**Kick-off memo: river camera**

A client's office wants to watch the river and its ships from an upstairs window, live on the office network. We will build one motorised pan-tilt webcam on a mini tripod, with its own computer. Volume is one a year.

**View**
- Pan at least 150°, from end to end in 2 s. Tilt at least 60° down and 60° up.
- With the camera level, the lens is at least 280 mm above the sill, to see over the window frame. Nothing may rise above 380 mm, where the blind hangs.
- Standard USB camera, picture at least 1,000 pixels wide, with sound.

**Place**
- Feet within a 200 mm square. Sills slope up to 3°, and it must not tip in any pose.
- Indoors, 10 to 35 °C, in direct sun. It runs all day and moves a few times an hour.
- At most 400 g without the mains adapter.

**Must fit**
- Raspberry Pi 3 Model B: 85 x 56 mm, four 2.75 mm holes on 58 x 49 mm. Power, network, USB, video and memory card stay reachable.
- The client's 5.1 V, 2.5 A adapter is the only supply.
- The computer comes off the stand by hand. The stand must also carry our other computer boxes, 65 to 75 mm wide and 25 mm high.
- The bare stand folds to 180 mm long or less.
- The stand ends in a 1/4-20 photo thread. The camera alone must also screw onto any 1/4-20 tripod and look level.

**Upkeep and cost**
- The client wants to rebuild it for years. Mechanical parts and camera electronics must be reproducible from our own files; ordinary catalogue parts may be bought.
- Aim: 2,500 euros for the unit, without the computer.

We are a general prototype shop with sheet metal, welding, machining, woodwork and several kinds of 3D printer. Our suppliers cover castings, mouldings, extrusions, springs, circuit boards and surface finishing.

# The design

**Getting the lens up without tipping**

Three demands pull against each other: a lens at 280 mm or more, feet inside 200 mm, and 400 g in all. I first settle where the computer goes. On the sill its case, about 62 x 92 mm, doesn't fit inside the triangle of the feet, so it would stand beside the tripod and take up more of the sill. On top of the tripod it is the base for the moving head, and case and head lift off as one. The price is some 90 g carried high up.

The legs are 166.5 mm from hinge to foot and spread 29°. That puts the feet 6.5 + 166.5 x sin 29° = 87 mm from the tripod's axis and the lid 229 mm above the sill. With the tilt axis 40.5 mm over the lid and the lens 53 mm over that, the level lens is at 322 mm.

The folded length decides the leg's sections. One slide would fold the bare stand to about 179 mm, 1 mm inside the limit. Two slides, of 42 and 37 mm, fold it to 163 mm. The tubes are brass, 9.5, 8.5 and 7.5 mm across. Acetal pistons carry O-rings squeezed by 20%, which I estimate hold 6 N a slide against 2 N of weight. The upper two tubes each have a narrower lower end that guides the next tube and catches its piston. The catch is only about 0.1 mm a side, so the legs must not be yanked out until a deeper lip is drawn.

At the top each leg ends in a 3 mm tongue on a 2 mm pin. A spring washer squeezed into 0.4 mm keeps a lifted leg spread, and a cone in the hub's rim stops the leg at 29°. Above the hub a 12 mm ball carries the 1/4-20 stud. A thumb screw wedges a cup up against the ball, so one knob frees or locks every direction. With the camera nose down the ball must hold about 0.27 kg x 9.81 x 48 mm = 127 N mm, or 307 N mm with the tilt motor stalled as well, which is to be tested.

**A case that lets go by hand**

A bracket screwed to the case would be simpler, but it needs a tool and fits one box. I take a sprung clamp that opens from 55 to 85 mm. Each spring has 35 coils of 0.7 mm wire, about 0.85 N/mm. Pressed from 70 to 50 mm, the two give 34 N on the 62 mm case.

The worst twist is a stalled tilt motor, 180 N mm, plus about 90 N mm of overhang with the camera nose down. Two pads x 34 N x 0.4 friction x 20 mm from the clamp's front edge gives 544 N mm, twice the twist. Springs of 0.6 mm wire would give 17 N and hold 272 N mm. That only equals the twist, too little where the computer and head could fall. The thicker wire makes the jaw open harder, with 2 x 0.85 x (70 - 37) = 56 N at 75 mm; that and the friction have to be tested.

The clamp sits toward the network end of the case. Under the pan axis its jaws would cover the video socket, and its bed the air slots. So the pan axis lies 39 mm ahead of the tripod's axis, and one leg points forward beneath it.

**Turning the head**

Geared steppers would need drivers and home switches, and weigh about 35 g each. Hobby servos of 9 g hold driver, gears and position sensor in one case, cost little and run from 5 V. I use two SG90s, of 0.18 N m at stall; I allow a third of that, 0.06 N m, in steady use.

A tilt axis through the lens would balance the camera, but the yoke would have to span its 100 mm width. I put the axis below the camera, between arms about 28 mm apart. The camera with its folding foot is about 75 g, so the worst torque is 0.075 x 9.81 x 0.054 = 0.04 N m, within 0.06. For pan, 150° in 2 s needs about 2.6 rad/s². With an inertia near 0.0004 kg m² that is 0.001 N m, and 600°/s unloaded leaves ample speed.

The pan servo stands on its head. Its shaft is fixed in the base and its case turns with the yoke, so its upper half stands between the arms instead of adding to the height below them. The yoke's two halves close on the servo across a 0.4 mm gap. The servo's own plastic bearing carries the head, about 50 N mm of overturning from the camera. A separate bearing would last longer but add pieces. At a few moves an hour the plastic one's life isn't shown; if it wears in a test, the separate one must go in.

**The camera**

A bought webcam would be cheaper, but it is a closed product that the client can't rebuild. So I plan a 70 x 18 mm board with an OV2640 sensor, an ESP32-S3 module, two microphones and a standard M12 lens. The sensor, the module and the circuit aren't in the model yet. The shell turns on a neck above a folding foot. Folded, the foot is screwed to the tilt platform; opened to 90°, it offers a 1/4-20 thread from below.

**Making one**

At one unit a single mould could use up the budget, so most plastic pieces are printed; the pistons are turned from acetal rod. The moving and clamping pieces are PA12 from powder, which needs no supports round ribs, slots and hooks. The tray and lid are plain boxes, so they are white PETG from filament, with outer edges that start at 45° from the bed. Metal pieces are turned and milled from bar and tube, and the clamp's springs are coiled from wire. Servos, horns, screws, inserts, rings, feet and lens are catalogue parts.

**Leads and assembly**

The pan ribbon runs down the front of the yoke behind a keeper. The tilt ribbon slides down beside the pan servo and draws its slack from a loose turn underneath. Both go over the lid's edge to jumpers on the computer's header. The USB cable hangs in a tied bundle, which gives the head its slack.

The legs are built first and pinned into the hub core, and the ball housing is pressed over it. In the yoke, the platform hangs on its pivot and takes the tilt servo, then the second half closes round the pan servo. The yoke is screwed to its base on the lid, the lid closes the tray, the case slips into the clamp, and the camera goes on last. For service the camera's front panel is prised off with a blade, and the memory card is drawn from below.

**Verdicts**

- Pan and tilt range: met, 180° against 150°, and 70° down and 80° up against 60° each.
- Pan in 2 s: met by calculation; the motion under load is to be tested.
- Lens height: met, 322 mm against 280. Highest point in any pose: met, 229 + 40.5 + 70 to the camera's corner = about 339 mm, or some 370 mm with the neck turned and the ball leant as well, against 380.
- Feet: met, about 162 x 145 mm. Nose down and panned part way, a corner of the camera reaches some 47 mm past the front foot, so the stand needs that room from the glass.
- Tipping on a 3° sill: missed with the ball leant far over, to be tested with it level. In the worst pose I estimate the centre of mass 15 mm inside the feet and 195 mm up, so it tips at about 4°. This holds only with the legs drawn out and the ball level; for other poses the ball's 30° lean must be cut down or the feet set wider. A light push will topple it. At an upstairs window it could fall on someone, so a short 2 mm cord, to be packed with the unit but not in the model yet, ties hub and case to the window frame. Its middle is made fast to the frame. One end is knotted through a 2.5 mm hole across the hub; the other has a small snap hook for the 4 mm eye on the lid, and is unhooked before the computer comes off.
- Mass: not shown. Drawn pieces of about 355 g and leads of some 25 g make 380 g against 400, and the cord and the camera parts not yet drawn add a few grams. The unit must be weighed; if it is over, the spare USB cable is shortened.
- Folded stand: met, 163 mm against 180. The feet touch about 1° before the legs hang quite straight.
- Other boxes and removal by hand: to be tested. The jaw opens from 55 to 85 mm, but a hand must pull it past 75 mm against 56 N and more; if it can't, the springs need a lower rate at the same 34 N. The tilt servo's lead runs under the clamp's bed and is unplugged first.
- Computer and sockets: met for those named. The fixed jaw covers most of the audio socket.
- Supply: met on paper. 0.9 A computer + 0.2 A camera + 2 x 0.25 A servos = 1.6 A, or 2.05 A with one servo stalled. Both stalled take all 2.5 A, as the servos have no supply or fuse of their own, so the control program must never move both at once.
- 1/4-20 threads on stand and camera: met.
- Camera level on any tripod: met. The underside of the ledge behind the open foot lies 4.8 mm below the hinge. A foot of even thickness would end 3.2 mm below it; a plate more than 34 mm across would then meet the ledge and tip the camera about 2° nose down. So in front of the ledge the foot is 1.6 mm thicker, and 3.2 + 1.6 = 4.8 mm brings both undersides level. Folded, the foot stands out by those 1.6 mm.
- Picture: 1280 pixels wide, met on paper; the frame rate over the module's slow USB link is to be tested.
- Live on the office network: not shown; the streaming program has to be set up and tried.
- Sound: missed for now. The microphones are fitted, but the firmware still needs an audio function.
- Heat, sun and running all day: to be tested. Air enters through nine floor slots and leaves high in the end wall away from the network jack.
- Rebuilding from our files: met for the mechanics, open for the electronics. The circuit must be drawn, and the sensor's connections checked against its data sheet, before the board is ordered.
- Cost: not costed; quotes must be set against the 2,500 euros. Printing without tooling and the hobby servos serve it; the turned tripod and the camera board work against it.

**To be done next**

The first test is the clamp's grip on the case, and whether a hand can open its jaw past 75 mm. The release also waits for the other open verdicts.

design.py (build123d, millimetres) builds the pieces and their assembly, and ends with product, the parts list, where each made piece names the folder of its shop programs. Part 1 of 2:

FILE: design.py
"""A USB webcam on a two-servo pan-tilt bracket, on a computer case, in a phone clamp, on a mini tripod."""
from math import acos, cos, radians, sin, sqrt, tan

from build123d import *


UP = (Align.CENTER, Align.CENTER, Align.MIN)
DOWN = (Align.CENTER, Align.CENTER, Align.MAX)
CUT = Mode.SUBTRACT

# ---- Pose
pan_angle, tilt_angle = 44, 13  # to the left, and nose down
pan_travel = 180
tilt_down, tilt_up = 70, 80  # from the upright platform
hub_x, hub_y, hub_turn = -7, -24, 88

# ---- Legs
leg_count, leg_spread = 3, 29
top_d, mid_d, low_d = 9.5, 8.5, 7.5
top_len, mid_out, low_out = 66, 42, 42  # the top tube, and what shows of the other two
top_bore, mid_bore, low_bore = 8.85, 7.85, 6.2
top_lip, mid_lip, lip_play = 10, 5, 0.1  # the narrower lower end guides the next tube, which is drawn and plated, and stops its piston
mid_head, low_head, piston_spigot, piston_play, piston_grip = 8, 6, 4, 0.06, 0.03
crimp_w, crimp_depth = 1, 0.4  # the tube is rolled into this groove of its piston; it is drawn straight
ring_cord, ring_gland, ring_groove, vent_d = 1, 0.8, 1.3, 2  # friction O-rings, squeezed 20%: 6 N a slide against 2 N of weight
flare, flare_len = 0.15, 0.6  # a cone in the mouth of top and middle tube leads piston and ring in
foot_r, foot_len, foot_collar_d, foot_collar, foot_socket = 5.7, 9, 13, 3.5, 7
knuckle_r, knuckle_neck, knuckle_flange, knuckle_spigot, tongue = 3, 6.5, 1, 6, 3
breather_d, breather_z = 1.2, -4.8
pin_d, pin_len, pin_play = 2, 14, 0.05
press = 0.02  # under the knurls of the knuckles and of the hub core
wave_gap = 0.4  # squeezes a spring washer, 0.5 or more high when free, with about 50 N: 27 N mm of friction against 10 of a lifted leg
mid_len, low_len = mid_out + top_lip, low_out + mid_lip + foot_socket
top_from = knuckle_neck + knuckle_flange
leg_len = top_from + top_len + mid_out + low_out + foot_len
mid_travel = top_len - knuckle_spigot - mid_head - top_lip
low_travel = mid_len - piston_spigot - low_head - mid_lip

# ---- Hub and ball head
hub_d, hub_h, dome_d, dome_wall, dome_top_d, dome_h = 25, 19.5, 20, 1.5, 13, 27.5
hub_edge, dome_seam = 1, 0.4
core_d, core_h, hinge_r, hinge_z, slot_depth, slot_mouth = 21, 10, 6.5, 3.5, 6.8, 0.3
notch_w, notch_z = 6, 23.6
stop_h = hinge_z + knuckle_r / sin(radians(leg_spread)) - (core_d / 2 - hinge_r) / tan(radians(leg_spread))  # the spread legs lie on a cone in the housing's rim
stop_r = core_d / 2 + stop_h * tan(radians(leg_spread))
ball_d, ball_z, ball_flat, mouth_d, socket_d, ball_lean = 12, 24, 4, 10.4, 12.1, 30
neck_d, stud_from, stud_to, stud_face = 5.5, 15, 27.4, 21  # over the ball's centre
stud_d, stud_pitch, stud_drill = 6.35, 1.27, 5.1  # 1/4-20 UNC tripod thread, ISO 1222
disc_d, disc_h = 18, 5
cup_d, cup_h, cup_top, cup_cone, cup_bore = 12, 10.4, 21, 4.4, 2  # let go, it drops 0.6 onto the hub core, so the screw's point still finds its cone
lock_d, lock_pitch, lock_z, lock_len, lock_tip, knob_d, knob_h = 4, 0.7, 13.5, 10.5, 1.5, 10, 5
cord_hole, cord_x, cord_z = 2.5, -9.2, 15  # the safety cord is knotted through the hub's thick wall, opposite the lock screw
hub_z = foot_r + leg_len * cos(radians(leg_spread)) - hinge_z

# ---- Phone clamp
clamp_w, clamp_t, jaw_h, fixed_jaw_t, slide_jaw_t, clamp_end = 30, 9, 19.5, 9, 6, 22
pad_w, pad_h, pad_t, pad_r, pad_squeeze = 25, 15, 2, 2, 0.2
open_min, open_max = 55, 85
jaw_seam, jaw_seam_in = 0.5, 1.5
rod_d, rod_len, rod_pitch, rod_seat, rod_groove_d, rod_groove_w, rod_tail, clip_t = 3, 69, 19, 8, 2.3, 0.65, 1.2, 0.6
clip_bore, spring_bore, rod_bore, spring_wall, cap_d, cap_t, cap_sunk = 6.4, 5.4, 3.3, 2, 6.9, 1.6, 0.5
spring_wire, spring_d, spring_coils, spring_free = 0.7, 5, 35, 70
insert_d, insert_len, rod_hole = 8, 6.4, 2.9

# ---- Computer: Raspberry Pi 3 Model B, ports toward -y
pi_w, pi_l, pi_t, pi_hole = 56, 85, 1.5, 2.75
pi_holes = [(x, y) for y in (-19, 39) for x in (-24.5, 24.5)]
port_face = -pi_l / 2 - 2
jack_x, jack_w, jack_h, jack_l = -17.75, 16, 13.5, 21
usb_xs, usb_zs, usb_w, usb_h, usb_l = (1, 19), (3.3, 11.8), 14.6, 15.6, 17.3
usb_a_w, usb_a_h, usb_a_depth = 12, 4.5, 8.8  # USB type A plug
power_y, hdmi_y, audio_y = 31.9, 10.5, -11
processor_at, network_chip_at, card_y, card_w, card_l, card_t, card_drop = (3, 15.5), (7, -15), 37.5, 11, 15, 0.8, 0.3  # microSD
card_notch = 6  # a fingernail draws the card out from below
header_x, header_y, header_pitch, header_base, header_pin = 24.5, 10, 2.54, 2.5, 0.64
plug_rows, plug_h = 6, 9  # on header pins 1 to 12
plug_y = header_y + (20 - plug_rows) / 2 * header_pitch

# ---- Case
case_w, case_l, case_h, case_y, case_r, case_edge = 62, 92, 27, -0.5, 4.5, 2.2
side_wall, end_wall, floor_t, lid_t, inner_r = 1.6, 1.8, 2.1, 3, 2
board_top, post_d = -20.7, 6  # from the top of the lid
sunk_d, sunk_by = 4.48, 0.1  # heads of the lid screws, ISO 10642 M2
eye_x, eye_w, eye_out, eye_hole = 21, 10, 9, 4  # on the lid's back edge, for the hook of the safety cord
slot_count, slot_pitch, slot_w, slot_l, slot_y = 9, 4.5, 2, 26, 18  # air comes in through the floor
outlet_h, outlet_z = 10, -11  # and leaves high in the back wall
sink_w, sink_h, sink_base, sink_fins, processor_h = 14, 6, 1.5, 6, 1.2
lid_z = hub_z + ball_z + stud_face + clamp_t + case_h
pad_x = case_w / 2 - pad_squeeze
jaw_x = pad_x + pad_t
cap_x = clamp_end + case_w - open_min
rod_x = cap_x + rod_seat - rod_len
spring_from = rod_x + rod_tail + rod_groove_w
spring_len = clamp_end - spring_wall - spring_from

# ---- SG90 servo; its origin is on the shaft, at the top of the gear boss
servo_w, servo_l, servo_h, servo_boss, shaft_in = 12, 22.6, 26.7, 4, 6
flange_l, flange_t, flange_z, flange_pitch = 32.2, 2.5, -8.3, 27.8
servo_mid = servo_l / 2 - shaft_in
flange_ys = (servo_mid - flange_pitch / 2, servo_mid + flange_pitch / 2)
spline_d, spline_teeth, spline_h, lead_z = 4.8, 20, 3.2, -22.5
horn_d, horn_from, horn_to, horn_t, horn_web, horn_tip_d = 7, 0.6, 4.6, 1.5, 0.7, 4
horn_arm, cross_long, cross_short, cross_hole, horn_hole = 13.5, 14, 6.5, 6, 11.5
small_pilot, small_clear = 1.3, 1.7  # for 1.6 mm tapping screws
fit, mouth = 0.15, 0.3  # play round what printed pieces hold, and the lead-in of their bores

# ---- Pan base and yoke; heights over the lid, y forward from the pan axis
base_w, base_l, base_t, base_y, base_r, base_holes = 33, 37, 3, 11, 3, (26, 30)
pan_y, collar_d, collar_wall, collar_h, boss_z = 15, 22, 1.2, 9.5, 9.7
block_w, block_front, block_rear, block_z, block_top, deck_z = 20, 12.3, -23, 15.5, 22.7, 26
tilt_y, tilt_z, arm_t, arm_r, arm_front, arm_knee, arm_heel = 19.3, 40.5, 2.5, 5, 13.3, (4.5, 44.3), 27
pivot_arm_x, horn_arm_x, tilt_servo_x, pivot_d = -13.6, 14.2, 13.5, 5  # inner faces of the arms, and the top of the servo's boss
arm_window = [(8.5, 27.5), (8.5, 36.5), (4, 36.5), (-7.5, 29), (-7.5, 27.5)]
yoke_screws, yoke_screw_x = [(9.6, 23), (-20.3, 23)], -6.8
rib_ys, yoke_split = (2, -12.5), 0.4  # the screws draw the halves across this gap onto the servo
way_w, way_t = 4.6, 1.6  # the ways of the two ribbons, 3.6 x 1.2, which are laid in as the halves close
pan_way_y, pan_way_ramp, keeper_t = 11.8, 2.4, 1  # down the front of the block, behind a keeper, clear of the platform's swing
tilt_way_y = 0  # down the left side of the pan servo

# ---- Platform and monitor clip, from the tilt axis
plate_w, plate_y, plate_t, plate_low, plate_top, plate_r = 38, 6.2, 2, -10.5, 29, 6
eye_t, eye_r, pivot_play, servo_post_t, servo_boss_len = 2.2, 4.6, 0.4, 3.5, 5.8
brim_w, brim_y, brim_t = 26, 1.5, 1.5
seat_w, seat_h, seat_t, seat_z = 24, 30, 1, 12  # the clip lies on this seat
leaf_screws, leaf_clear = [(-10, 22), (10, 22)], 2.4  # ISO 273 medium
pegs, peg_d, peg_len, peg_hole, peg_slot = [(-9, 0), (9, 0)], 3, 2, 3.4, 1  # they locate the clip, one in a hole and one in a slot
leaf_w, leaf_t, leaf_low, leaf_top, leaf_lip = 45, 6, -9, 39.4, 2.4
leaf_y = plate_y + plate_t + seat_t
flap_t, flap_gap, lug_w, ledge_t, flap_open = 6.4, 0.3, 6, 1.6, 90
flap_y, flap_z = leaf_y + leaf_t + flap_gap + flap_t / 2, leaf_low + ledge_t + flap_t / 2
flap_len = leaf_top - leaf_lip - flap_gap - flap_z
clip_pin_d, clip_pin_len, clip_hole, clip_hole_depth, flap_end = 2.5, 10, 2.4, 5, 0.2  # two pins, knurled into the leaf and tight in the flap: 150 N mm or more once the nylon has relaxed
friction_cord, ring_gap = 2, 1.6  # an O-ring holds the neck as it is set, squeezed 20%
hump_low, hump_top, hump_low_d, hump_top_d = 31, 38.5, 17.5, 15

# ---- Webcam; y forward from its back face
cam_y, cam_z, cam_depth, cam_wall = -0.3, 53, 22.5, 1.6
cam_skin = [(0, 68, 15.6, 4), (0.4, 72.5, 17.8, 4.5), (1.4, 77.5, 19.8, 5), (3.2, 83, 21.6, 5.2), (6, 88.5, 23, 5.2), (10, 93.5, 24, 5), (16, 97.5, 24.8, 4.5), (cam_depth, 99.5, 25.2, 4)]  # y, length, height, corner
cam_room_h = 20.8
cam_room = [(cam_wall, 69, 15, 3), (2.3, 74, 16.8, 3.2), (4, 80.5, 18.6, 3.5), (6.5, 85.5, 19.8, 3.6), (10, 90, cam_room_h, 3.4), (16, 94, cam_room_h, 3), (cam_depth + 1, 95.5, cam_room_h, 3)]
vent_count, vent_pitch, vent_w, vent_h, vent_z = 21, 2.75, 1.2, 5.6, 3.7
label_x, label_z, label_w, label_h = 19, -3.4, 21, 6.6
entry_x, entry_z, relief_w, relief_h, usb_cable_d = -24, -2.6, 8.6, 5.4, 3.6
entry_w, entry_h, entry_r = 7.2, 4.2, 1.2  # the lead's small plug passes through
swivel_y, swivel_d, swivel_z, spigot_d, spigot_len, swivel_range = 5.8, 11, -15.3, 6, 3.8, 45
blend_from, blend_to, blend_w = -13.3, -7, 16  # the neck flares into the body
neck_washer_d, neck_washer_t = 8, 0.8
lug_r, lug_half, lug_drop = 8.4, 12, 1.2  # a lug on the neck keeps the cable from winding up
panel_w, panel_h, panel_t, panel_r = 97, 23, 1.6, 3
rim_t, field_w, field_t = 1, 22, 0.6  # the panel's rim shows all round the front, and its lens field at the top
hook_xs, hook_w, hook_t, hook_len, barb, barb_back = (-38, 38), 7, 0.8, 10.8, 0.6, 0.2  # the barb's sloping back lets the panel be prised out
bezel_d, bezel_h, glass_d, glass_t = 21, 2.2, 16, 1
board_w, board_h, board_t, board_r, board_y, board_hole = 70, 18, 1.2, 2, 6.6, 1.8
board_holes = [(x, z) for x in (-32, 32) for z in (-5, 5)]
holder_w, holder_h, holder_top, holder_pitch, lens_d, lens_from, lens_to = 14, 4.5, 10, 18, 12, 5.5, 15  # M12 x 0.5 board lens
lock_ring_d, lock_ring_t = 15, 1.5  # run down on the holder once the lens is focused
mic_x, mic_size = 31.5, (3.76, 4.72, 1.25)  # MP45DT02, soldered to the board
sound_hole, duct_d, gasket_d, gasket_t, gasket_gap = 2, 6, 4, 1.5, 1  # ducts of the panel press a foam ring on each microphone
lamp_x, pipe_d, pipe_len = -13, 2, 14
socket_x, socket_y, socket_size, socket_pitch = -18, -entry_z, (3.8, 7.4, 4.7), 1.25  # four poles, on the front of the board
board_plug_size, socket_floor_t = (2.6, 6.2, 4.6), 1
gap_w, gap_from = 4, 0.5  # the lead's cores come to the front through this gap in the board's edge

# ---- Leads
wire_d, core_wire_d = 1.2, 0.7
shell_w, shell_t, shell_len = 7.8, 2.6, 14  # three-pole housings at 2.54
ferrite_d, ferrite_len = 14, 24
tie_w, tie_t, strand_pitch = 11, 1, 3.7
# The spare USB cable is a hank, tied at its waist; it hangs free, and gives the head its slack. Each loop: its bearing from the tie, its length, its half width
hank_at, hank_slope = (-53, 24, -135), 38
hank_loops = [(-40, 64, 13), (196, 56, 12.5), (-10, 48, 13), (189, 55, 15), (5, 44, 12.5), (184, 61, 18), (-18, 50, 12.5), (180, 65, 22)]


def half_section(outline):
    """A turned outline of (radius, z) corners; a third number makes an arc of that radius up to the corner."""
    with BuildSketch(Plane.XZ) as sketch:
        with BuildLine():
            for a, b in zip(outline, outline[1:] + outline[:1]):
                RadiusArc(a[:2], b[:2], b[2]) if len(b) > 2 else Line(a[:2], b[:2])
        make_face()
    return sketch.sketch


def flat(plane, corners, r=0):
    """A polygon on a plane, with rounded corners if r is given."""
    area = sum(a[0] * b[1] - b[0] * a[1] for a, b in zip(corners, corners[1:] + corners[:1]))
    with BuildSketch(plane) as sketch:
        Polygon(*(corners if area > 0 else corners[::-1]), align=None)
        if r:
            fillet(sketch.vertices(), r)
    return sketch.sketch


def rounded(plane, w, h, r, *centres):
    """Rounded rectangles on a plane."""
    with BuildSketch(plane) as sketch:
        with Locations(*centres or [(0, 0)]):
            RectangleRounded(w, h, r)
    return sketch.sketch


def discs(plane, d, *centres):
    """Circles on a plane."""
    with BuildSketch(plane) as sketch:
        with Locations(*centres or [(0, 0)]):
            Circle(d / 2)
    return sketch.sketch


def lever(plane, hub, tip, length, *angles, at=(0, 0)):
    """Tapered arms from a round hub to round tips."""
    lean = acos((hub - tip) / 2 / length)
    root, end = (hub / 2 * cos(lean), hub / 2 * sin(lean)), (length + tip / 2 * cos(lean), tip / 2 * sin(lean))
    with BuildSketch(plane) as sketch:
        for angle in angles:
            with Locations(Location(at, angle)):
                Circle(hub / 2)
                Polygon((root[0], -root[1]), (end[0], -end[1]), end, root, align=None)
                with Locations((length, 0)):
                    Circle(tip / 2)
    return sketch.sketch


def spline(z, grow=0):
    """The serration of the servo's shaft."""
    radii = [spline_d / 2 + grow - 0.25 * (k % 2) for k in range(2 * spline_teeth)]
    return flat(Plane.XY.offset(z), [(r * cos(radians(180 * k / spline_teeth)), r * sin(radians(180 * k / spline_teeth))) for k, r in enumerate(radii)])


def sector(plane, r, half, at):
    """A slice of a disc, half degrees to each side of the plane's y."""
    with BuildSketch(plane) as sketch:
        with Locations(at):
            Circle(r)
            Polygon((0, 0), (2 * r * tan(radians(half)), 2 * r), (-2 * r * tan(radians(half)), 2 * r), align=None, mode=Mode.INTERSECT)
    return sketch.sketch


def lead_in(plane, d, *centres, into=1):
    """The cone that breaks the mouth of a bore; into is the way that the bore runs along the plane's normal."""
    with BuildPart() as cones:
        for centre in centres or [(0, 0)]:
            loft([discs(plane, d + 2 * mouth, centre), discs(plane.offset(into * (mouth + 0.1)), d - 0.2, centre)])
    return cones.part


def level(z):
    return Plane.XY.offset(z)


def across(y):
    """The plane at y, drawn in x and z; it extrudes toward -y."""
    return Plane.XZ.offset(-y)


def beside(x):
    """The plane at x, drawn in y and z; it extrudes toward +x."""
    return Plane.YZ.offset(x)


# ================================================================ Tripod
def tube_outline(d, length, bore, lip=0, lip_bore=0):
    if not lip:
        return [(d / 2, 0), (d / 2, -length), (bore / 2, -length), (bore / 2, 0)]
    return [(d / 2, 0), (d / 2, -length), (lip_bore / 2, -length), (lip_bore / 2, lip - length), (bore / 2, lip - length), (bore / 2, -flare_len), (bore / 2 + flare, 0)]


def make_top_tube():
    with BuildPart() as tube:
        revolve(half_section(tube_outline(top_d, top_len, top_bore, top_lip, mid_d + lip_play)), Axis.Z)
    return tube.part


def make_middle_tube():
    with BuildPart() as tube:
        revolve(half_section(tube_outline(mid_d, mid_len, mid_bore, mid_lip, low_d + lip_play)), Axis.Z)
    return tube.part


def make_lower_tube():
    with BuildPart() as tube:
        revolve(half_section(tube_outline(low_d, low_len, low_bore)), Axis.Z)
    return tube.part


def piston(runs_in, sits_in, head):
    """Closes the top of a sliding tube and carries its friction ring."""
    r, spigot = (runs_in - piston_play) / 2, (sits_in + piston_grip) / 2
    with BuildPart() as plug:
        revolve(half_section([(vent_d / 2, -piston_spigot), (spigot - 0.4, -piston_spigot), (spigot, 0.4 - piston_spigot), (spigot, 0), (r, 0), (r, head - 0.4), (r - 0.4, head), (vent_d / 2, head)]), Axis.Z)
        with BuildSketch(level((head - ring_groove) / 2)):
            Circle(runs_in)
            Circle(runs_in / 2 - ring_gland, mode=CUT)
        extrude(amount=ring_groove, mode=CUT)
        with BuildSketch(level(-(piston_spigot + crimp_w) / 2)):
            Circle(runs_in)
            Circle(spigot - crimp_depth, mode=CUT)
        extrude(amount=crimp_w, mode=CUT)
    return plug.part


def make_middle_piston():
    return piston(top_bore, mid_bore, mid_head)


def make_lower_piston():
    return piston(mid_bore, low_bore, low_head)


def make_knuckle():
    """Origin on the hinge pin, which lies along y."""
    spigot, end = (top_bore + press) / 2, -top_from - knuckle_spigot
    with BuildPart() as knuckle:
        revolve(half_section([(0, knuckle_r), (knuckle_r, 0, knuckle_r), (knuckle_r, -knuckle_neck), (top_d / 2, -knuckle_neck), (top_d / 2, -top_from), (spigot, -top_from), (spigot, end + 0.4), (spigot - 0.4, end),
                              (vent_d / 2, end), (vent_d / 2, breather_z + 0.7), (0, breather_z + 1.3)]), Axis.Z)
        with Locations(*[(0, side * (tongue / 2 + 2), -knuckle_neck) for side in (-1, 1)]):
            Box(top_d, 4, 2 * knuckle_neck, align=UP, mode=CUT)
        extrude(discs(Plane.XZ, pin_d + pin_play), tongue, both=True, mode=CUT)
        extrude(discs(Plane.XZ, breather_d, (0, breather_z)), tongue, both=True, mode=CUT)  # lets the air out of the leg
    return knuckle.part


def make_foot():
    with BuildPart() as foot:
        with Locations((0, 0, -foot_len)):
            Sphere(foot_r)
        Cylinder(foot_collar_d / 2, foot_collar, align=DOWN)
        fillet(foot.edges().filter_by(GeomType.CIRCLE).filter_by(lambda e: abs(e.radius - foot_collar_d / 2) < 0.01), 1.2)
        Cylinder(low_d / 2 + 0.8, foot_len, align=DOWN)
        Cylinder(low_d / 2 - 0.1, foot_socket, align=DOWN, mode=CUT)
    return foot.part


def housing_outside():
    return [(dome_top_d / 2, dome_h), (dome_d / 2, hub_h + dome_wall), (dome_d / 2, hub_h), (hub_d / 2 - hub_edge, hub_h), (hub_d / 2, hub_h - hub_edge), (hub_d / 2, 0.4), (hub_d / 2 - 0.4, 0)]


def housing_inside():
    seat = [ball_z + sqrt(ball_d ** 2 - d ** 2) / 2 for d in (ball_d - 0.4, mouth_d)]
    return [(stop_r, 0), (core_d / 2, stop_h), (core_d / 2, core_h), (socket_d / 2 + 0.5, core_h), (socket_d / 2, core_h + 0.5), (socket_d / 2, ball_z + 0.6), (ball_d / 2 - 0.2, seat[0]), (mouth_d / 2, seat[1], -ball_d / 2), (mouth_d / 2, dome_h)]


def make_housing():
    with BuildPart() as housing:
        revolve(half_section(housing_outside() + housing_inside()), Axis.Z)
        with BuildSketch(level(hub_h)):  # the seam round the foot of the dome
            Circle(hub_d / 2)
            Circle(dome_d / 2 - dome_seam, mode=CUT)
        extrude(amount=dome_seam, mode=CUT)
        with BuildSketch(Plane.YZ):
            with Locations((0, notch_z + notch_w)):
                SlotCenterToCenter(2 * notch_w, notch_w, rotation=90)
        extrude(amount=-hub_d, mode=CUT)
        extrude(discs(Plane.YZ, lock_d, (0, lock_z)), hub_d, mode=CUT)  # M4
        extrude(discs(Plane.XZ, cord_hole, (cord_x, cord_z)), hub_d, both=True, mode=CUT)
    return housing.part


def make_hub_core():
    r, lead = (core_d + press) / 2, (tongue + wave_gap + 2 * slot_mouth) / sqrt(2)
    with BuildPart() as core:
        revolve(half_section([(0, 0), (r - 0.3, 0), (r, 0.3), (r, core_h - 0.5), (r - 0.5, core_h), (0, core_h)]), Axis.Z)
        with PolarLocations(0, leg_count):
            with Locations((core_d / 2, wave_gap / 2)):
                Box(core_d, tongue + wave_gap, slot_depth, align=UP, mode=CUT)
                Box(core_d, lead, lead, rotation=(45, 0, 0), mode=CUT)  # lead-in for tongue and washer
            with Locations((hinge_r, 0, hinge_z)):
                Cylinder(pin_d / 2, core_d, rotation=(90, 0, 0), mode=CUT)
    return core.part


def stud_outline():
    neck_z, flat_z = sqrt(ball_d ** 2 - neck_d ** 2) / 2, -sqrt(ball_d ** 2 - ball_flat ** 2) / 2
    return [(0, stud_to), (stud_d / 2 - 0.8, stud_to), (stud_d / 2, stud_to - 0.8), (stud_d / 2, stud_from), (stud_d / 2 - 0.9, stud_from - 1.6), (stud_d / 2 - 0.9, stud_from - 3), (neck_d / 2, stud_from - 4),
            (neck_d / 2, neck_z), (ball_d / 2, 0, ball_d / 2), (ball_flat / 2, flat_z, ball_d / 2), (0, flat_z)]


def make_ball_stud():
    with BuildPart() as stud:
        revolve(half_section(stud_outline()), Axis.Z)
    return stud.part


def make_lock_disc():
    with BuildPart() as disc:
        Cylinder(disc_d / 2, disc_h, align=DOWN)
        chamfer(disc.edges().filter_by(GeomType.CIRCLE), 0.5)
        Cylinder(stud_d / 2, disc_h, align=DOWN, mode=CUT)
    return disc.part


def make_pressure_cup():
    """Origin at the ball's centre. The lock screw's point wedges it up by the greased cone at its foot; the ball's seat stays dry."""
    top, low = cup_top - ball_z, cup_top - ball_z - cup_h
    with BuildPart() as cup:
        revolve(half_section([(0, low), (cup_d / 2 - cup_cone, low), (cup_d / 2, low + cup_cone), (cup_d / 2, top), (0, top)]), Axis.Z)
        with Locations((0, 0, -ball_d / 2 * sqrt(2))):
            Cone(0, ball_d, ball_d, align=UP, mode=CUT)
        Cylinder(cup_bore / 2, 2 * ball_d, align=DOWN, mode=CUT)
    return cup.part


def lock_outline():
    r, knob = lock_d / 2, knob_d / 2
    return [(0, 0), (r - lock_tip, 0), (r, -lock_tip), (r, 1.5 - lock_len), (r - 0.5, 1.5 - lock_len), (r - 0.5, -lock_len), (knob - 0.5, -lock_len), (knob, -lock_len - 0.5), (knob, 0.5 - lock_len - knob_h), (knob - 0.5, -lock_len - knob_h), (0, -lock_len - knob_h)]


def make_lock_screw():
    with BuildPart() as screw:
        revolve(half_section(lock_outline()), Axis.Z)
    return screw.part


# ================================================================ Phone clamp; z = 0 is the underside of the case
rod_spots = [(side * rod_pitch / 2, -clamp_t / 2) for side in (-1, 1)]


def make_clamp_body():
    back = -jaw_x - fixed_jaw_t
    with BuildPart() as body:
        extrude(flat(Plane.XZ, [(back, -clamp_t), (clamp_end, -clamp_t), (clamp_end, 0), (-jaw_x, 0), (-jaw_x, jaw_h), (back, jaw_h)]), clamp_w / 2, both=True)
        outer = body.edges().filter_by(Axis.Y).group_by(Axis.X)[0].sort_by(Axis.Z)
        fillet(outer[-1], 5)
        fillet(body.edges().filter_by(Axis.Y).group_by(Axis.X)[0].sort_by(Axis.Z)[0], 2.5)
        fillet(body.edges().filter_by(lambda e: abs(e.center().Y) > clamp_w / 2 - 0.01 and (e.center().X < -jaw_x - 0.5 or e.center().Z < 0.1 - clamp_t)), 2)
        with BuildSketch(beside(-jaw_x - jaw_seam_in)):  # the seam round the jaw's face
            with Locations((0, jaw_h / 2)):
                Rectangle(clamp_w, jaw_h)
            with Locations((0, jaw_h / 2 - jaw_seam)):
                Rectangle(clamp_w - 2 * jaw_seam, jaw_h, mode=CUT)
        extrude(amount=jaw_seam, mode=CUT)
        # Bores for the rods, their springs and their clips; the step stops the jaw at its widest
        extrude(discs(beside(back), cap_d + 0.2, *rod_spots), cap_sunk + cap_t, mode=CUT)
        extrude(discs(beside(back), clip_bore, *rod_spots), spring_from + open_max - case_w - back, mode=CUT)
        extrude(discs(beside(back), spring_bore, *rod_spots), clamp_end - spring_wall - back, mode=CUT)
        extrude(discs(beside(back), rod_bore, *rod_spots), clamp_end - back, mode=CUT)
        extrude(discs(level(-clamp_t), insert_d, (hub_x, 0)), insert_len + 1, mode=CUT)
        add(lead_in(level(-clamp_t), insert_d, (hub_x, 0)), mode=CUT)
    return body.part


def make_sliding_jaw():
    back = jaw_x + slide_jaw_t
    with BuildPart() as jaw:
        extrude(flat(Plane.XZ, [(cap_x, -clamp_t), (back, -clamp_t), (back, jaw_h), (jaw_x, jaw_h), (jaw_x, -0.3), (cap_x, -0.3)]), clamp_w / 2, both=True)
        fillet(jaw.edges().filter_by(Axis.Y).group_by(Axis.X)[-1], 4)
        fillet(jaw.edges().filter_by(lambda e: abs(e.center().Y) > clamp_w / 2 - 0.01 and (e.center().X > jaw_x + 0.5)), 2)
        extrude(discs(beside(cap_x), rod_hole, *rod_spots), rod_seat, mode=CUT)  # drilled to size for the rods' knurls
        chamfer(jaw.faces().sort_by(Axis.X)[0].edges().filter_by(GeomType.CIRCLE).filter_by(lambda e: e.is_closed), 0.4)
    return jaw.part


def make_guide_rod():
    with BuildPart() as rod:
        Cylinder(rod_d / 2, rod_len, align=UP)
        chamfer(rod.edges().filter_by(GeomType.CIRCLE), 0.3)
        with BuildSketch(level(rod_tail)):
            Circle(rod_d)
            Circle(rod_groove_d / 2, mode=CUT)
        extrude(amount=rod_groove_w, mode=CUT)
    return rod.part


def make_clamp_spring():
    with BuildPart() as spring:
        Cylinder(spring_d / 2, spring_len, align=UP)
        Cylinder(spring_d / 2 - spring_wire, spring_len, align=UP, mode=CUT)
    return spring.part


def make_bore_cap():
    with BuildPart() as cap:
        Cylinder(cap_d / 2, cap_t, align=UP)
        chamfer(cap.edges().sort_by(Axis.Z)[-1], 0.15)
    return cap.part


def make_jaw_pad():
    with BuildPart() as pad:
        extrude(rounded(Plane.XY, pad_w, pad_h, pad_r), pad_t)
    return pad.part


# ================================================================ Case; z = 0 is the top of the lid
def case_room(z, less=0):
    return rounded(level(z), case_w - 2 * side_wall - 2 * less, case_l - 2 * end_wall - 2 * less, inner_r, (0, case_y))


def make_tray():
    floor, board_low = floor_t - case_h, board_top - pi_t
    with BuildPart() as tray:
        extrude(rounded(level(-case_h), case_w, case_l, case_r, (0, case_y)), case_h - lid_t)
        chamfer(tray.edges().group_by(Axis.Z)[0], 1.6)  # the rounding starts from the bed at 45 degrees
        fillet(tray.edges().filter_by_position(Axis.Z, 1.5 - case_h, 1.7 - case_h), case_edge)
        extrude(case_room(floor), case_h, mode=CUT)
        extrude(discs(level(floor), post_d, *pi_holes), board_low - floor)
        extrude(discs(level(board_low), 3, *pi_holes), -4, mode=CUT)  # M2 heat-set inserts
        add(lead_in(level(board_low), 3, *pi_holes, into=-1), mode=CUT)
        front = across(port_face + 1)
        extrude(rounded(front, jack_w, jack_h - 0.5, 0.4, (jack_x, board_top + jack_h / 2)), 5, mode=CUT)
        extrude(rounded(front, usb_a_w + 1.6, usb_a_h + 1.3, 0.4, *[(x, board_top + z) for x in usb_xs for z in usb_zs]), 5, mode=CUT)
        # Power, video and audio on the left, the servo jumpers on the right, the memory card at the back
        left = beside(-case_w / 2)
        extrude(rounded(left, 11.5, 9, 1, (power_y, board_top + 1.5)), side_wall, mode=CUT)
        extrude(rounded(left, 16, 7.5, 1, (hdmi_y, board_top + 3.2)), side_wall, mode=CUT)
        extrude(discs(left, 7, (audio_y, board_top + 3)), side_wall, mode=CUT)
        extrude(rounded(beside(case_w / 2), 11, 4, 1, (plug_y, board_top + header_base + plug_h - 2)), -side_wall, mode=CUT)
        back = case_y + case_l / 2
        extrude(rounded(level(-case_h), 14, 2 * card_notch, 1.5, (0, back)), case_h + board_low + 0.4, mode=CUT)
        slot_xs = [slot_pitch * (k - (slot_count - 1) / 2) for k in range(slot_count)]
        extrude(rounded(level(floor), slot_w, slot_l, 0.9, *[(x, slot_y) for x in slot_xs]), -floor_t, mode=CUT)
        extrude(rounded(across(back), slot_w, outlet_h, 0.9, *[(x, outlet_z) for x in slot_xs]), end_wall, mode=CUT)
    return tray.part


base_spots = [(sx * base_holes[0] / 2, base_y + sy * base_holes[1] / 2) for sx in (-1, 1) for sy in (-1, 1)]


def make_lid():
    with BuildPart() as lid:
        extrude(rounded(Plane.XY, case_w, case_l, case_r, (0, case_y)), -lid_t)
        chamfer(lid.edges().group_by(Axis.Z)[-1], 1.4)  # the rounding starts from the bed at 45 degrees
        fillet(lid.edges().filter_by_position(Axis.Z, -1.5, -1.3), case_edge)
        back = case_y + case_l / 2
        with BuildPart() as eye:
            extrude(rounded(Plane.XY, eye_w, 2 * eye_out, 4, (eye_x, back)), -lid_t)
            chamfer(eye.edges().group_by(Axis.Z)[-1], 0.6)
            extrude(discs(Plane.XY, eye_hole, (eye_x, back + eye_out - eye_w / 2)), -lid_t, mode=CUT)
        extrude(case_room(-lid_t, 0.2), -1.4)  # locating lip
        chamfer(lid.edges().group_by(Axis.Z)[0], 0.4)
        extrude(case_room(-lid_t, 1.8), -1.4, mode=CUT)
        extrude(discs(level(-lid_t), post_d, *pi_holes), board_top + lid_t)  # these posts press the computer on the tray's
        extrude(discs(level(-lid_t), 5, *base_spots), -3.5)
        extrude(discs(Plane.XY, 2.4, *pi_holes), board_top, mode=CUT)
        with Locations(*pi_holes):
            Cone(0, sunk_d / 2 + sunk_by, sunk_d / 2 + sunk_by, align=DOWN, mode=CUT)
        extrude(discs(Plane.XY, 1.6, *base_spots), -lid_t - 3.5, mode=CUT)
        extrude(discs(Plane.XY, 5, (0, pan_y)), -lid_t, mode=CUT)  # the pan shaft's screw is driven through here
    return lid.part


# ================================================================ Computer; z = 0 is the top of its board
def make_computer():
    with BuildPart() as board:
        extrude(rounded(Plane.XY, pi_w, pi_l, 3), -pi_t)
        extrude(discs(Plane.XY, pi_hole, *pi_holes), -pi_t, mode=CUT)
        extrude(rounded(level(-pi_t), 13, 12, 0.5, (0, 35)), -1.5)  # card slot
        extrude(rounded(level(-pi_t - card_drop), card_w + 0.1, card_l, 0.2, (0, card_y)), 0.03 - card_t, mode=CUT)
        extrude(rounded(level(-pi_t), 12, 12, 0.3, (3, 6)), -1)  # memory
        extrude(rounded(Plane.XY, 22, 3, 0.3, (0, 38.5), (-16.5, -2.5)), 5.5)  # display and camera sockets
        extrude(rounded(Plane.XY, 12, 7, 0.3, (6 - pi_w / 2, audio_y)), 6)  # audio socket
        extrude(discs(beside(-pi_w / 2), 5.8, (audio_y, 3)), -2.4)
        extrude(discs(beside(-pi_w / 2 - 2.4), 3.5, (audio_y, 3)), 12, mode=CUT)
    return board.part


def chip(w, h):
    with BuildPart() as package:
        extrude(rounded(Plane.XY, w, w, 0.3), h)
    return package.part


def make_processor():
    return chip(sink_w, processor_h)


def make_heat_sink():
    fin = sink_w / (2 * sink_fins - 1)
    with BuildPart() as sink:
        Box(sink_w, sink_w, sink_base, align=UP)
        with GridLocations(2 * fin, 0, sink_fins, 1):
            Box(fin, sink_w, sink_h, align=UP)
    return sink.part


def make_network_chip():
    return chip(9, 0.9)


def make_network_jack():
    with BuildPart() as jack:
        extrude(rounded(Plane.XZ, jack_w, jack_h, 0.3, (0, jack_h / 2)), -jack_l)
        extrude(flat(Plane.XZ, [(-6, 12), (-6, 4.6), (-3.2, 4.6), (-3.2, 3), (-2, 3), (-2, 1.5), (2, 1.5), (2, 3), (3.2, 3), (3.2, 4.6), (6, 4.6), (6, 12)]), -14, mode=CUT)  # RJ45
        with Locations((0, 9, 12)):
            with GridLocations(1.02, 0, 8, 1):
                Box(0.45, 10, 1.2, align=DOWN)
    return jack.part


def make_usb_stack():
    with BuildPart() as stack:
        extrude(rounded(Plane.XZ, usb_w, usb_h, 0.3, (0, usb_h / 2)), -usb_l)
        extrude(rounded(Plane.XZ, usb_a_w + 0.1, usb_a_h + 0.1, 0.2, *[(0, z) for z in usb_zs]), -usb_a_depth, mode=CUT)
        extrude(rounded(across(0.5), 11, 1.8, 0.2, *[(0, z + 0.9) for z in usb_zs]), -usb_a_depth)
    return stack.part


def side_socket(w, h, length):
    with BuildPart() as socket:
        extrude(flat(Plane.YZ, [(-w / 2, h), (-w / 2, h / 3), (h / 3 - w / 2, 0), (w / 2 - h / 3, 0), (w / 2, h / 3), (w / 2, h)]), length)
        extrude(rounded(Plane.YZ, w - 1, h * 0.6, 0.4, (0, h * 0.58)), length - 1, mode=CUT)
    return socket.part


def make_power_socket():
    return side_socket(7.6, 2.8, 5.6)


def make_video_socket():
    return side_socket(15, 6.2, 11.5)


def make_pin_header():
    with BuildPart() as header:
        Box(2 * header_pitch, 20 * header_pitch, header_base, align=UP)
        with GridLocations(header_pitch, header_pitch, 2, 20):
            Box(header_pin, header_pin, header_base + 6, align=UP)
    return header.part


def make_header_plug():
    """Its ribbon leaves sideways, toward +x."""
    with BuildPart() as plug:
        Box(2 * header_pitch + 0.6, plug_rows * header_pitch, plug_h, align=UP)
        with GridLocations(header_pitch, header_pitch, 2, plug_rows):
            Box(header_pin - 0.02, header_pin - 0.02, 6.5, align=UP, mode=CUT)
    return plug.part


def make_memory_card():
    with BuildPart() as card:
        extrude(rounded(Plane.XY, card_w, card_l, 0.8), card_t)
    return card.part


def make_usb_plug():
    """Origin at the socket's mouth; the cable leaves toward -y."""
    with BuildPart() as plug:
        extrude(flat(Plane.XY, [(-7.6, -3.4), (7.6, -3.4), (7.6, -18), (4.4, -21), (4.4, -24), (-4.4, -24), (-4.4, -21), (-7.6, -18)], 1), 3.7, both=True)
        fillet(plug.edges().group_by(Axis.Z)[0] + plug.edges().group_by(Axis.Z)[-1], 0.8)
        extrude(rounded(level(3.7), 9, 9, 2, (0, -11.5)), -0.3, mode=CUT)
        extrude(discs(level(3.7), 0.9, (-1.5, -17.3), (1.5, -17.3)), -0.8, mode=CUT)
        extrude(rounded(level(-2.5), 0.8, 0.8, 0.3, *[(side * 7.6, -8 - 1.6 * k) for side in (-1, 1) for k in range(6)]), 5, mode=CUT)  # grip
        extrude(discs(across(-24), 5.4), 10)
        for k in range(3):
            extrude(discs(across(-25.2 - 3.2 * k), 8.2 - 0.5 * k), 2.2)
        extrude(rounded(across(usb_a_depth), usb_a_w, usb_a_h, 0.2), usb_a_depth + 3.4)
        extrude(rounded(across(usb_a_depth), 11.1, 1.76, 0.2, (0, 0.9)), usb_a_depth, mode=CUT)
    return plug.part


# ================================================================ Servo and horns
def make_servo():
    low, top = -servo_h, -servo_boss
    with BuildPart() as case:
        extrude(rounded(level(low), servo_w, servo_l, 0.8, (0, servo_mid)), servo_h - servo_boss)
        chamfer(case.edges().group_by(Axis.Z)[0], 0.7)
        extrude(rounded(level(flange_z), servo_w, flange_l, 1.5, (0, servo_mid)), -flange_t)
        extrude(discs(level(top), servo_w - 0.4), servo_boss)
        extrude(discs(level(top), 5.6, (0, 6)), servo_boss)
        extrude(discs(level(flange_z), 2.2, *[(0, y) for y in flange_ys]), -flange_t, mode=CUT)
        extrude(rounded(level(flange_z), 1.1, 3, 0.1, (0, flange_ys[0] - 1.5), (0, flange_ys[1] + 1.5)), -flange_t, mode=CUT)
        for z in (low + 4.6, flange_z - flange_t - 0.8):  # seams of the three shells
            with BuildSketch(level(z)):
                with Locations((0, servo_mid)):
                    Rectangle(servo_w + 2, servo_l + 2)
                    RectangleRounded(servo_w - 0.4, servo_l - 0.4, 0.6, mode=CUT)
            extrude(amount=0.25, mode=CUT)
        corners = [(sx * 4, servo_mid + sy * 9.3) for sx in (-1, 1) for sy in (-1, 1)]  # the heads of the case screws
        extrude(discs(level(low), 2.3, *corners), 0.8, mode=CUT)
        extrude(discs(level(low + 0.2), 1.8, *corners), 0.6)
        extrude(discs(Plane.XY, spline_d + 0.3), -1, mode=CUT)  # bearing and room of the output gear
        extrude(discs(level(-1), 9.7), -2.6, mode=CUT)
    return case.part


def make_servo_output():
    with BuildPart() as output:
        extrude(discs(level(-1.05), 9.6), -2.5)
        extrude(discs(level(-1.05), spline_d + 0.24), 1.35)
        extrude(spline(0.3), spline_h - 0.3)
        extrude(discs(level(spline_h), 2), -5, mode=CUT)
    return output.part


def horn(arms, holes, screwed):
    with BuildPart() as part:
        extrude(discs(level(horn_from), horn_d), horn_to - horn_from)
        for sketch in arms:
            extrude(sketch, -horn_t)
        extrude(spline(horn_from, 0.01), spline_h - horn_from, mode=CUT)
        extrude(discs(level(horn_to), 2.2), -horn_to, mode=CUT)
        extrude(discs(level(spline_h + horn_web), 4.6), horn_to, mode=CUT)
        extrude(discs(level(horn_to), 1.2, *holes), -horn_t, mode=CUT)
        extrude(discs(level(horn_to), small_clear, *screwed), -horn_t, mode=CUT)
    return part.part


def cross_arms(plane, grow=0):
    """One long arm, toward -y; the other three are clipped to lie in the collar."""
    return [lever(plane, horn_d + grow, horn_tip_d + grow, cross_long, -90), lever(plane, horn_d + grow, horn_tip_d + grow, cross_short, 0, 90, 180)]


def make_cross_horn():
    return horn(cross_arms(level(horn_to)), [(0, cross_hole), *[(0, -cross_hole - 2 * k) for k in range(5)]], [(cross_hole, 0), (-cross_hole, 0)])


def make_single_horn():
    return horn([lever(level(horn_to), horn_d, horn_tip_d, horn_arm, 180)], [(2 * k - horn_hole, 0) for k in (-1, 1, 2, 3)], [(-horn_hole, 0)])


# ================================================================ Pan-tilt bracket
horn_floor = boss_z - horn_to


def make_pan_base():
    """Origin on the pan axis, on the lid."""
    spots = [(x, y - pan_y) for x, y in base_spots]
    with BuildPart() as base:
        extrude(rounded(Plane.XY, base_w, base_l, base_r, (0, base_y - pan_y)), base_t)
        fillet(base.edges().group_by(Axis.Z)[-1], 0.6)
        Cylinder(collar_d / 2, collar_h, align=UP)
        extrude(discs(level(horn_floor + horn_t), collar_d - 2 * collar_wall), collar_h, mode=CUT)
        for arms in cross_arms(level(horn_floor), 2 * fit):
            extrude(arms, collar_h, mode=CUT)
        extrude(discs(Plane.XY, 2.2, *spots), base_t, mode=CUT)
        # The shaft's screw goes in from below, the horn's two from above
        extrude(discs(Plane.XY, 5), horn_floor, mode=CUT)
        extrude(discs(Plane.XY, small_pilot, (cross_hole, 0), (-cross_hole, 0)), horn_floor, mode=CUT)
    return base.part


def yoke_half(side, inner):
    """One half of the block round the pan servo, its flared deck and its windowed arm. side: -1 left, 1 right."""
    outer, edge, keeper = inner + side * arm_t, side * block_w / 2, pan_way_y + way_t + keeper_t
    with BuildPart() as half:
        with BuildSketch(beside(inner)) as arm:
            Polygon((block_rear, deck_z - 1), (arm_front, deck_z - 1), (arm_front, tilt_z - arm_r), (tilt_y, tilt_z - arm_r), (tilt_y, tilt_z + arm_r), arm_knee, (block_rear, arm_heel), align=None)
            with Locations((tilt_y, tilt_z)):
                Circle(arm_r)
            fillet(arm.vertices().filter_by(lambda v: abs(v.X - arm_front) < 0.01 and v.Y > deck_z or abs(v.X - arm_knee[0]) < 0.01), 1.8)
        extrude(amount=side * arm_t)
        extrude(flat(beside(inner), arm_window, 0.7), side * arm_t, mode=CUT)
        extrude(flat(across(arm_front), [(0, block_top), (edge, block_top), (outer, deck_z - 1), (inner, deck_z - 1), (inner, deck_z), (0, deck_z)]), arm_front - block_rear)
        extrude(flat(across(block_rear + 2.5), [(0, deck_z), (inner, deck_z), (inner, arm_heel), (0, arm_heel)]), 2.5)  # rear wall
        with BuildSketch(Plane.YZ) as block:
            Polygon((block_rear, block_z), (block_front, block_z), (block_front, block_top), (block_rear, block_top), align=None)
            fillet(block.vertices().group_by(Axis.Y)[0], 1.5)
        extrude(amount=edge)
        for y in rib_ys:
            extrude(flat(across(y + 0.6), [(edge, block_top - 2.5), (outer - side, deck_z - 1.3), (edge, deck_z - 1.3)]), 1.2)
        extrude(flat(level(block_z), [(outer + side, block_rear + 6), (outer - side * 4.5, block_rear - 1), (outer + side, block_rear - 1)]), tilt_z, mode=CUT)  # bevelled rear corner
        # The way of the pan servo's ribbon
        extrude(flat(Plane.YZ, [(block_front, block_z), (keeper, block_z), (keeper, block_top), (block_front, block_top)]), side * (way_w / 2 + 1.5))
        extrude(flat(Plane.YZ, [(pan_way_y, block_z), (pan_way_y + way_t, block_z), (pan_way_y + way_t, deck_z), (pan_way_y - pan_way_ramp, deck_z), (pan_way_y, deck_z - pan_way_ramp)]), side * way_w / 2, mode=CUT)
        # The servo's window, and the slots for its flanges
        extrude(rounded(level(block_z), servo_w, servo_l + 2 * fit, 0.6, (0, -servo_mid)), deck_z - block_z, mode=CUT)
        extrude(rounded(level(boss_z - flange_z + flange_t), servo_w + 2 * fit, flange_l + 2 * fit, 1.2, (0, -servo_mid)), -flange_t - 2 * fit, mode=CUT)
        Box(yoke_split, -3 * block_rear, tilt_z, align=UP, mode=CUT)
    return half.part


def make_pivot_half():
    outer = pivot_arm_x - arm_t
    with BuildPart() as half:
        add(yoke_half(-1, pivot_arm_x))
        extrude(discs(beside(outer), pivot_d + 2.4, (tilt_y, tilt_z)), -0.25)
        extrude(discs(beside(outer), pivot_d, (tilt_y, tilt_z)), -eye_t - 0.9)
        chamfer(half.edges().group_by(Axis.X)[0], 0.4)
        extrude(discs(Plane.YZ, 2.2, *yoke_screws), -2 * block_w, mode=CUT)
        extrude(discs(beside(yoke_screw_x), 4.2, *yoke_screws), -2 * block_w, mode=CUT)
        # The tilt servo's ribbon slides in this way, which flares at both ends
        sides = [(-servo_w / 2 - way_t - wide, z) for wide, z in ((1, block_z), (0, block_z + 1), (0, deck_z - 2), (2, deck_z))]
        extrude(flat(across(tilt_way_y + way_w / 2), [(0, block_z), *sides, (0, deck_z)]), way_w, mode=CUT)
    return half.part


def make_horn_half():
    pivot, face = (tilt_y, tilt_z), tilt_servo_x + horn_to
    with BuildPart() as half:
        add(yoke_half(1, horn_arm_x))
        extrude(lever(beside(horn_arm_x + 1), 2 * arm_r - 0.2, horn_tip_d + 2.6, horn_arm, 180, at=pivot), face - horn_arm_x - 1)
        extrude(lever(beside(face), horn_d + 2 * fit, horn_tip_d + 2 * fit, horn_arm, 180, at=pivot), -horn_t, mode=CUT)
        extrude(discs(beside(face), horn_d + 2 * fit, pivot), -horn_to, mode=CUT)
        extrude(discs(beside(horn_arm_x), 4, (tilt_y - horn_hole, tilt_z)), -1.5)  # boss for the horn's screw
        extrude(discs(beside(face), small_pilot, (tilt_y - horn_hole, tilt_z)), -2 * horn_to, mode=CUT)
        extrude(discs(Plane.YZ, 1.6, *yoke_screws), 7, mode=CUT)
    return half.part


flange_x = tilt_servo_x + flange_z - flange_t


def make_platform():
    """Origin on the tilt axis."""
    left, front = -plate_w / 2, plate_y + plate_t
    with BuildPart() as platform:
        with BuildSketch(across(front)) as plate:
            Polygon((left, plate_low), (tilt_servo_x - 1, plate_low), (tilt_servo_x - 1, -2), (-left, -2), (-left, plate_top), (left, plate_top), align=None)
            fillet(plate.vertices().group_by(Axis.Y)[-1], plate_r)
            with Locations((pivot_arm_x - arm_t / 2, plate_low)):  # the pivot arm passes here
                Rectangle(arm_t + 0.8, 17, mode=CUT)
            with Locations((-left - 3.5, 13), (left + 5.5, 16)):
                RectangleRounded(2, 11, 0.5, mode=CUT)
        extrude(amount=plate_t)
        extrude(flat(level(plate_top), [(-brim_w / 2, plate_y), (4 - brim_w / 2, brim_y + 1), (brim_w / 2, brim_y - 1), (brim_w / 2, plate_y)]), -brim_t)
        extrude(rounded(across(leaf_y), seat_w, seat_h, 1, (0, seat_z)), seat_t)
        extrude(discs(across(leaf_y), peg_d, *pegs), -peg_len)
        chamfer(platform.edges().group_by(Axis.Y)[-1], mouth)
        extrude(discs(across(leaf_y), leaf_clear, *leaf_screws), plate_t + seat_t, mode=CUT)
        with BuildSketch(beside(left)):
            Circle(eye_r)
            Polygon((plate_y, -6), (plate_y, 14), (-eye_r * cos(radians(35)), eye_r * sin(radians(35))), (0, -eye_r), align=None)
            Circle((pivot_d + pivot_play) / 2, mode=CUT)
        extrude(amount=eye_t)
        add(lead_in(beside(left + eye_t), pivot_d + pivot_play, into=-1), mode=CUT)
        for z, inward, far in ((flange_ys[0], 1, plate_low), (flange_ys[1], -1, plate_top - 0.5)):  # posts for the servo's flanges
            with BuildSketch(beside(flange_x)):
                with Locations((0, z)):
                    Circle(2.3)
                Polygon(*[(plate_y, z + 2.3 * inward), (0, z + 2.3 * inward), (-0.8, z - 2.1 * inward), (plate_y, far)][::inward], align=None)
            extrude(amount=-servo_post_t)
            extrude(discs(beside(flange_x), 4.6, (0, z)), -servo_boss_len)
            extrude(discs(beside(flange_x), 1.6, (0, z)), -servo_boss_len, mode=CUT)
    return platform.part


# ================================================================ Webcam
swivel_at = cam_y + swivel_y
socket_floor = cam_z + swivel_z - ring_gap
spigot_end = cam_z + swivel_z - spigot_len

def make_clip_leaf():
    """The back leaf of the folded clip, with the socket of the neck; it is screwed to the platform, and drawn from the tilt axis."""
    front, inner = flap_y + flap_t / 2, leaf_y + leaf_t
    with BuildPart() as leaf:
        extrude(flat(Plane.YZ, [(leaf_y, leaf_low), (front, leaf_low), (front, leaf_low + ledge_t), (inner, leaf_low + ledge_t), (inner, leaf_top - leaf_lip), (front, leaf_top - leaf_lip), (front, leaf_top), (leaf_y, leaf_top)]), leaf_w / 2, both=True)
        for side in (-1, 1):
            extrude(flat(beside(side * leaf_w / 2), [(inner, leaf_low), (front, leaf_low), (front, flap_z + flap_t / 2), (inner, flap_z + flap_t / 2)]), -side * lug_w)
        fillet(leaf.faces().sort_by(Axis.Y)[0].edges(), 1)
        with BuildPart():
            with Locations((0, swivel_at, hump_low)):
                hump = Cone(hump_low_d / 2, hump_top_d / 2, hump_top - hump_low, align=UP)
            fillet(hump.edges().sort_by(Axis.Z)[-1], 0.6)
        extrude(discs(level(socket_floor), swivel_d + 0.6, (0, swivel_at)), 5, mode=CUT)
        extrude(sector(level(socket_floor), lug_r + 0.3, swivel_range + lug_half, (0, swivel_at)), 5, mode=CUT)
        extrude(discs(level(socket_floor), spigot_d + 2 * fit, (0, swivel_at)), hump_low - socket_floor, mode=CUT)
        extrude(discs(level(spigot_end), neck_washer_d + 0.5, (0, swivel_at)), hump_low - 2.5 - spigot_end, mode=CUT)
        extrude(discs(Plane.YZ, clip_hole, (flap_y, flap_z)), leaf_w / 2, both=True, mode=CUT)
        for side in (-1, 1):
            add(lead_in(beside(side * leaf_w / 2), clip_hole, (flap_y, flap_z), into=-side), mode=CUT)
        extrude(rounded(across(inner), leaf_w - 5, 15, 2, (0, 11)), leaf_t - 2, mode=CUT)  # lightening pocket
        # Holes for the platform's screws and pegs
        extrude(discs(across(leaf_y), 1.6, *leaf_screws), -leaf_t, mode=CUT)
        with BuildSketch(across(leaf_y)):
            with Locations(pegs[0]):
                Circle(peg_hole / 2)
            with Locations(pegs[1]):
                SlotCenterToCenter(peg_slot, peg_hole)
        extrude(amount=-peg_len - 0.5, mode=CUT)
        chamfer(leaf.edges(Select.LAST).group_by(Axis.Y)[0], mouth)
    return leaf.part


def make_clip_flap():
    """The folded second leaf; origin on its hinge. Its tripod thread is 1/4-20."""
    barrel, barrel_r, face = leaf_w / 2 - lug_w - flap_end, flap_t / 2 - flap_gap, flap_t / 2
    sole = face + ledge_t  # opened, it lies level with the underside of the leaf's ledge
    with BuildPart() as flap:
        with Locations((0, ledge_t / 2, flap_t * 0.75)):
            Box(leaf_w, flap_t + ledge_t, flap_len - flap_t * 0.75, align=UP)
        fillet(flap.faces().sort_by(Axis.Y)[-1].edges(), 1)
        with BuildSketch(Plane.YZ):
            Circle(barrel_r)  # runs clear of the leaf's ledge, which stops the flap's face
            Polygon((barrel_r, 0), (face, face / 2), (face, flap_t), (-face, flap_t), (-face, face / 2), (-barrel_r, 0), align=None)
        extrude(amount=barrel, both=True)
        for side in (-1, 1):
            extrude(discs(beside(side * barrel), clip_hole), -side * clip_hole_depth, mode=CUT)
            add(lead_in(beside(side * barrel), clip_hole, into=-side), mode=CUT)
        extrude(discs(across(sole), insert_d, (0, flap_len / 2)), flap_t + ledge_t, mode=CUT)
        add(lead_in(across(sole), insert_d, (0, flap_len / 2)), mode=CUT)
        extrude(rounded(across(-flap_t / 2), 12, flap_len - 11, 2, *[(side * 0.3 * leaf_w, flap_len / 2 + 2.5) for side in (-1, 1)]), 2 - flap_t - ledge_t, mode=CUT)
    return flap.part


hook_spots = [(x, side) for x in hook_xs for side in (-1, 1)]
catch_y = cam_depth - panel_t - hook_len + 1.8


def make_webcam_shell():
    with BuildPart() as shell:
        loft([rounded(across(y), w, h, r) for y, w, h, r in cam_skin])
        extrude(sector(level(swivel_z - lug_drop), lug_r, lug_half, (0, swivel_y)), lug_drop - swivel_z - 6)
        extrude(discs(level(swivel_z), swivel_d, (0, swivel_y)), -lug_drop, mode=CUT)
        extrude(discs(level(swivel_z), swivel_d, (0, swivel_y)), -swivel_z - 6)
        with BuildSketch(level(blend_to), mode=Mode.PRIVATE) as blend:
            with Locations((0, swivel_y)):
                Ellipse(blend_w / 2, swivel_y - 0.1)
        loft([discs(level(blend_from), swivel_d - 0.2, (0, swivel_y)), blend.sketch])
        extrude(discs(level(swivel_z), spigot_d, (0, swivel_y)), -spigot_len)
        chamfer(shell.edges().group_by(Axis.Z)[0], 0.3)
        loft([rounded(across(y), w, h, r) for y, w, h, r in cam_room], ruled=True, mode=CUT)
        extrude(rounded(across(cam_depth - panel_t), panel_w, panel_h, panel_r), -2 * panel_t, mode=CUT)
        extrude(discs(level(swivel_z - spigot_len), 2, (0, swivel_y)), 7, mode=CUT)
        extrude(rounded(across(-1), vent_w, vent_h, 0.55, *[((k - (vent_count - 1) / 2) * vent_pitch, vent_z) for k in range(vent_count)]), -cam_wall - 1.2, mode=CUT)
        extrude(rounded(across(-1), label_w, label_h, 0.8, (label_x, label_z)), -1.4, mode=CUT)
        extrude(rounded(across(-1), entry_w, entry_h, entry_r, (entry_x, entry_z)), -cam_wall - 1.2, mode=CUT)
        # Bosses for the board, a post behind its socket, and pockets for the panel's barbs
        extrude(discs(across(board_y), 4, *board_holes, (socket_x + 1, entry_z)), board_y - cam_wall + 0.3)
        extrude(discs(across(board_y), 1.3, *board_holes), board_y - cam_wall, mode=CUT)
        with Locations(*[(x, catch_y - 1, side * cam_room_h / 2) for x, side in hook_spots]):
            Box(hook_w + 0.6, 2.1, 2 * barb + 0.3, mode=CUT)
        with Locations((hook_xs[1], cam_depth, -panel_h / 2)):  # a blade prises the panel out here
            Box(hook_w + 1, 2 * panel_t + 1, 2.6, mode=CUT)
    return shell.part


mic_spots = [(-mic_x, 0), (mic_x, 0)]


def make_front_panel():
    """Lens bezel, sound ducts and lamp hole. No wire goes to the panel."""
    back, face, wall = cam_depth - panel_t, cam_depth + rim_t, cam_room_h / 2 - 0.05
    _, w, h, r = cam_skin[-1]
    gasket_seat = board_y + board_t + mic_size[2] + gasket_gap
    with BuildPart() as panel:
        extrude(rounded(across(face), w, h, r), rim_t)
        chamfer(panel.edges().group_by(Axis.Y)[0] + panel.edges().group_by(Axis.Y)[-1], 0.3)
        extrude(rounded(across(cam_depth), panel_w - 2 * fit, panel_h - 2 * fit, panel_r - fit), panel_t)
        extrude(rounded(across(face), field_w, h - 0.8, 1), -field_t)
        extrude(discs(across(face), bezel_d), rim_t - bezel_h)
        chamfer(panel.edges().group_by(Axis.Y)[-1], 0.5)
        for x, side in hook_spots:
            outline = [(back, wall), (catch_y, wall), (catch_y - barb_back, wall + barb), (catch_y - barb_back - 0.2, wall + barb), (back - hook_len, wall - 0.2), (back - hook_len, wall - hook_t), (back, wall - hook_t)]
            extrude(flat(beside(x - hook_w / 2), [(y, side * z) for y, z in outline]), hook_w)
        extrude(discs(across(back), duct_d, *mic_spots), back - gasket_seat + 0.5)
        extrude(discs(across(gasket_seat), gasket_d + 0.1, *mic_spots), 0.5, mode=CUT)
        extrude(discs(across(back), pipe_d + 2.4, (lamp_x, 0)), 5)
        extrude(discs(across(face), sound_hole, *mic_spots), cam_depth, mode=CUT)
        extrude(discs(across(face), pipe_d + 0.1, (lamp_x, 0)), cam_depth, mode=CUT)
        extrude(discs(across(cam_depth + bezel_h), holder_w + 0.5), cam_depth, mode=CUT)
        extrude(discs(across(cam_depth + bezel_h), glass_d + 0.3), glass_t + 0.2, mode=CUT)
    return panel.part


def make_cover_glass():
    with BuildPart() as glass:
        Cylinder(glass_d / 2, glass_t, align=UP)
    return glass.part


def make_light_pipe():
    with BuildPart() as pipe:
        Cylinder(pipe_d / 2, pipe_len, align=UP)
    return pipe.part


# The camera board lies in its own x and y, and looks along +z
holder_spots = [(-holder_pitch / 2, 0), (holder_pitch / 2, 0)]
gap_y = gap_from + gap_w / 2  # the centre of the gap's round end


def make_camera_board():
    with BuildPart() as board:
        extrude(rounded(Plane.XY, board_w, board_h, board_r), board_t)
        extrude(discs(Plane.XY, board_hole, *board_holes, *holder_spots), board_t, mode=CUT)
        with BuildSketch():
            SlotCenterPoint((entry_x, board_h / 2), (entry_x, gap_y), gap_w)
        extrude(amount=board_t, mode=CUT)
    return board.part


def make_lens_holder():
    with BuildPart() as holder:
        extrude(rounded(Plane.XY, holder_w, holder_w, 0.6), holder_h)
        extrude(rounded(Plane.XY, holder_pitch + 3.6, 3.6, 1.7), holder_h)
        Cylinder(holder_w / 2, holder_top, align=UP)
        extrude(rounded(Plane.XY, holder_w - 1.6, holder_w - 1.6, 0.4), 3, mode=CUT)
        extrude(rounded(Plane.XY, 6, 6, 0.4), holder_h, mode=CUT)
        extrude(discs(level(4), lens_d), holder_top, mode=CUT)
        extrude(discs(Plane.XY, 1.25, *holder_spots), holder_h, mode=CUT)
    return holder.part


def make_infrared_filter():
    with BuildPart() as glass:
        Box(7.6, 7.6, 0.5, align=UP)
    return glass.part


def make_lens():
    with BuildPart() as lens:
        revolve(half_section([(0, lens_from), (lens_d / 2, lens_from), (lens_d / 2, lens_to - 3), (holder_w / 2, lens_to - 3), (holder_w / 2, lens_to), (5.5, lens_to), (3, lens_to - 1.4), (0, lens_to - 0.6, -6)]), Axis.Z)
    return lens.part


def make_microphone():
    with BuildPart() as package:
        Box(*mic_size, align=UP)
        extrude(discs(level(mic_size[2]), 0.8), -0.3, mode=CUT)
    return package.part


def make_microphone_gasket():
    with BuildPart() as gasket:
        Cylinder(gasket_d / 2, gasket_t, align=UP)
        Cylinder(sound_hole / 2, gasket_t, align=UP, mode=CUT)
    return gasket.part


def make_board_socket():
    """Open toward +z, with a key slot."""
    t, w, h = board_plug_size
    with BuildPart() as socket:
        Box(*socket_size, align=UP)
        with Locations((0, 0, socket_floor_t)):
            Box(t - 0.02, w - 0.02, h, align=UP, mode=CUT)
            with Locations((-t / 2, 2)):
                Box(1.4, 1, h, align=UP, mode=CUT)
    return socket.part


def make_board_plug():
    t, _, h = board_plug_size
    with BuildPart() as plug:
        Box(*board_plug_size, align=UP)
        with Locations((-t / 2, 2)):
            Box(1, 0.9, h, align=UP)
    return plug.part
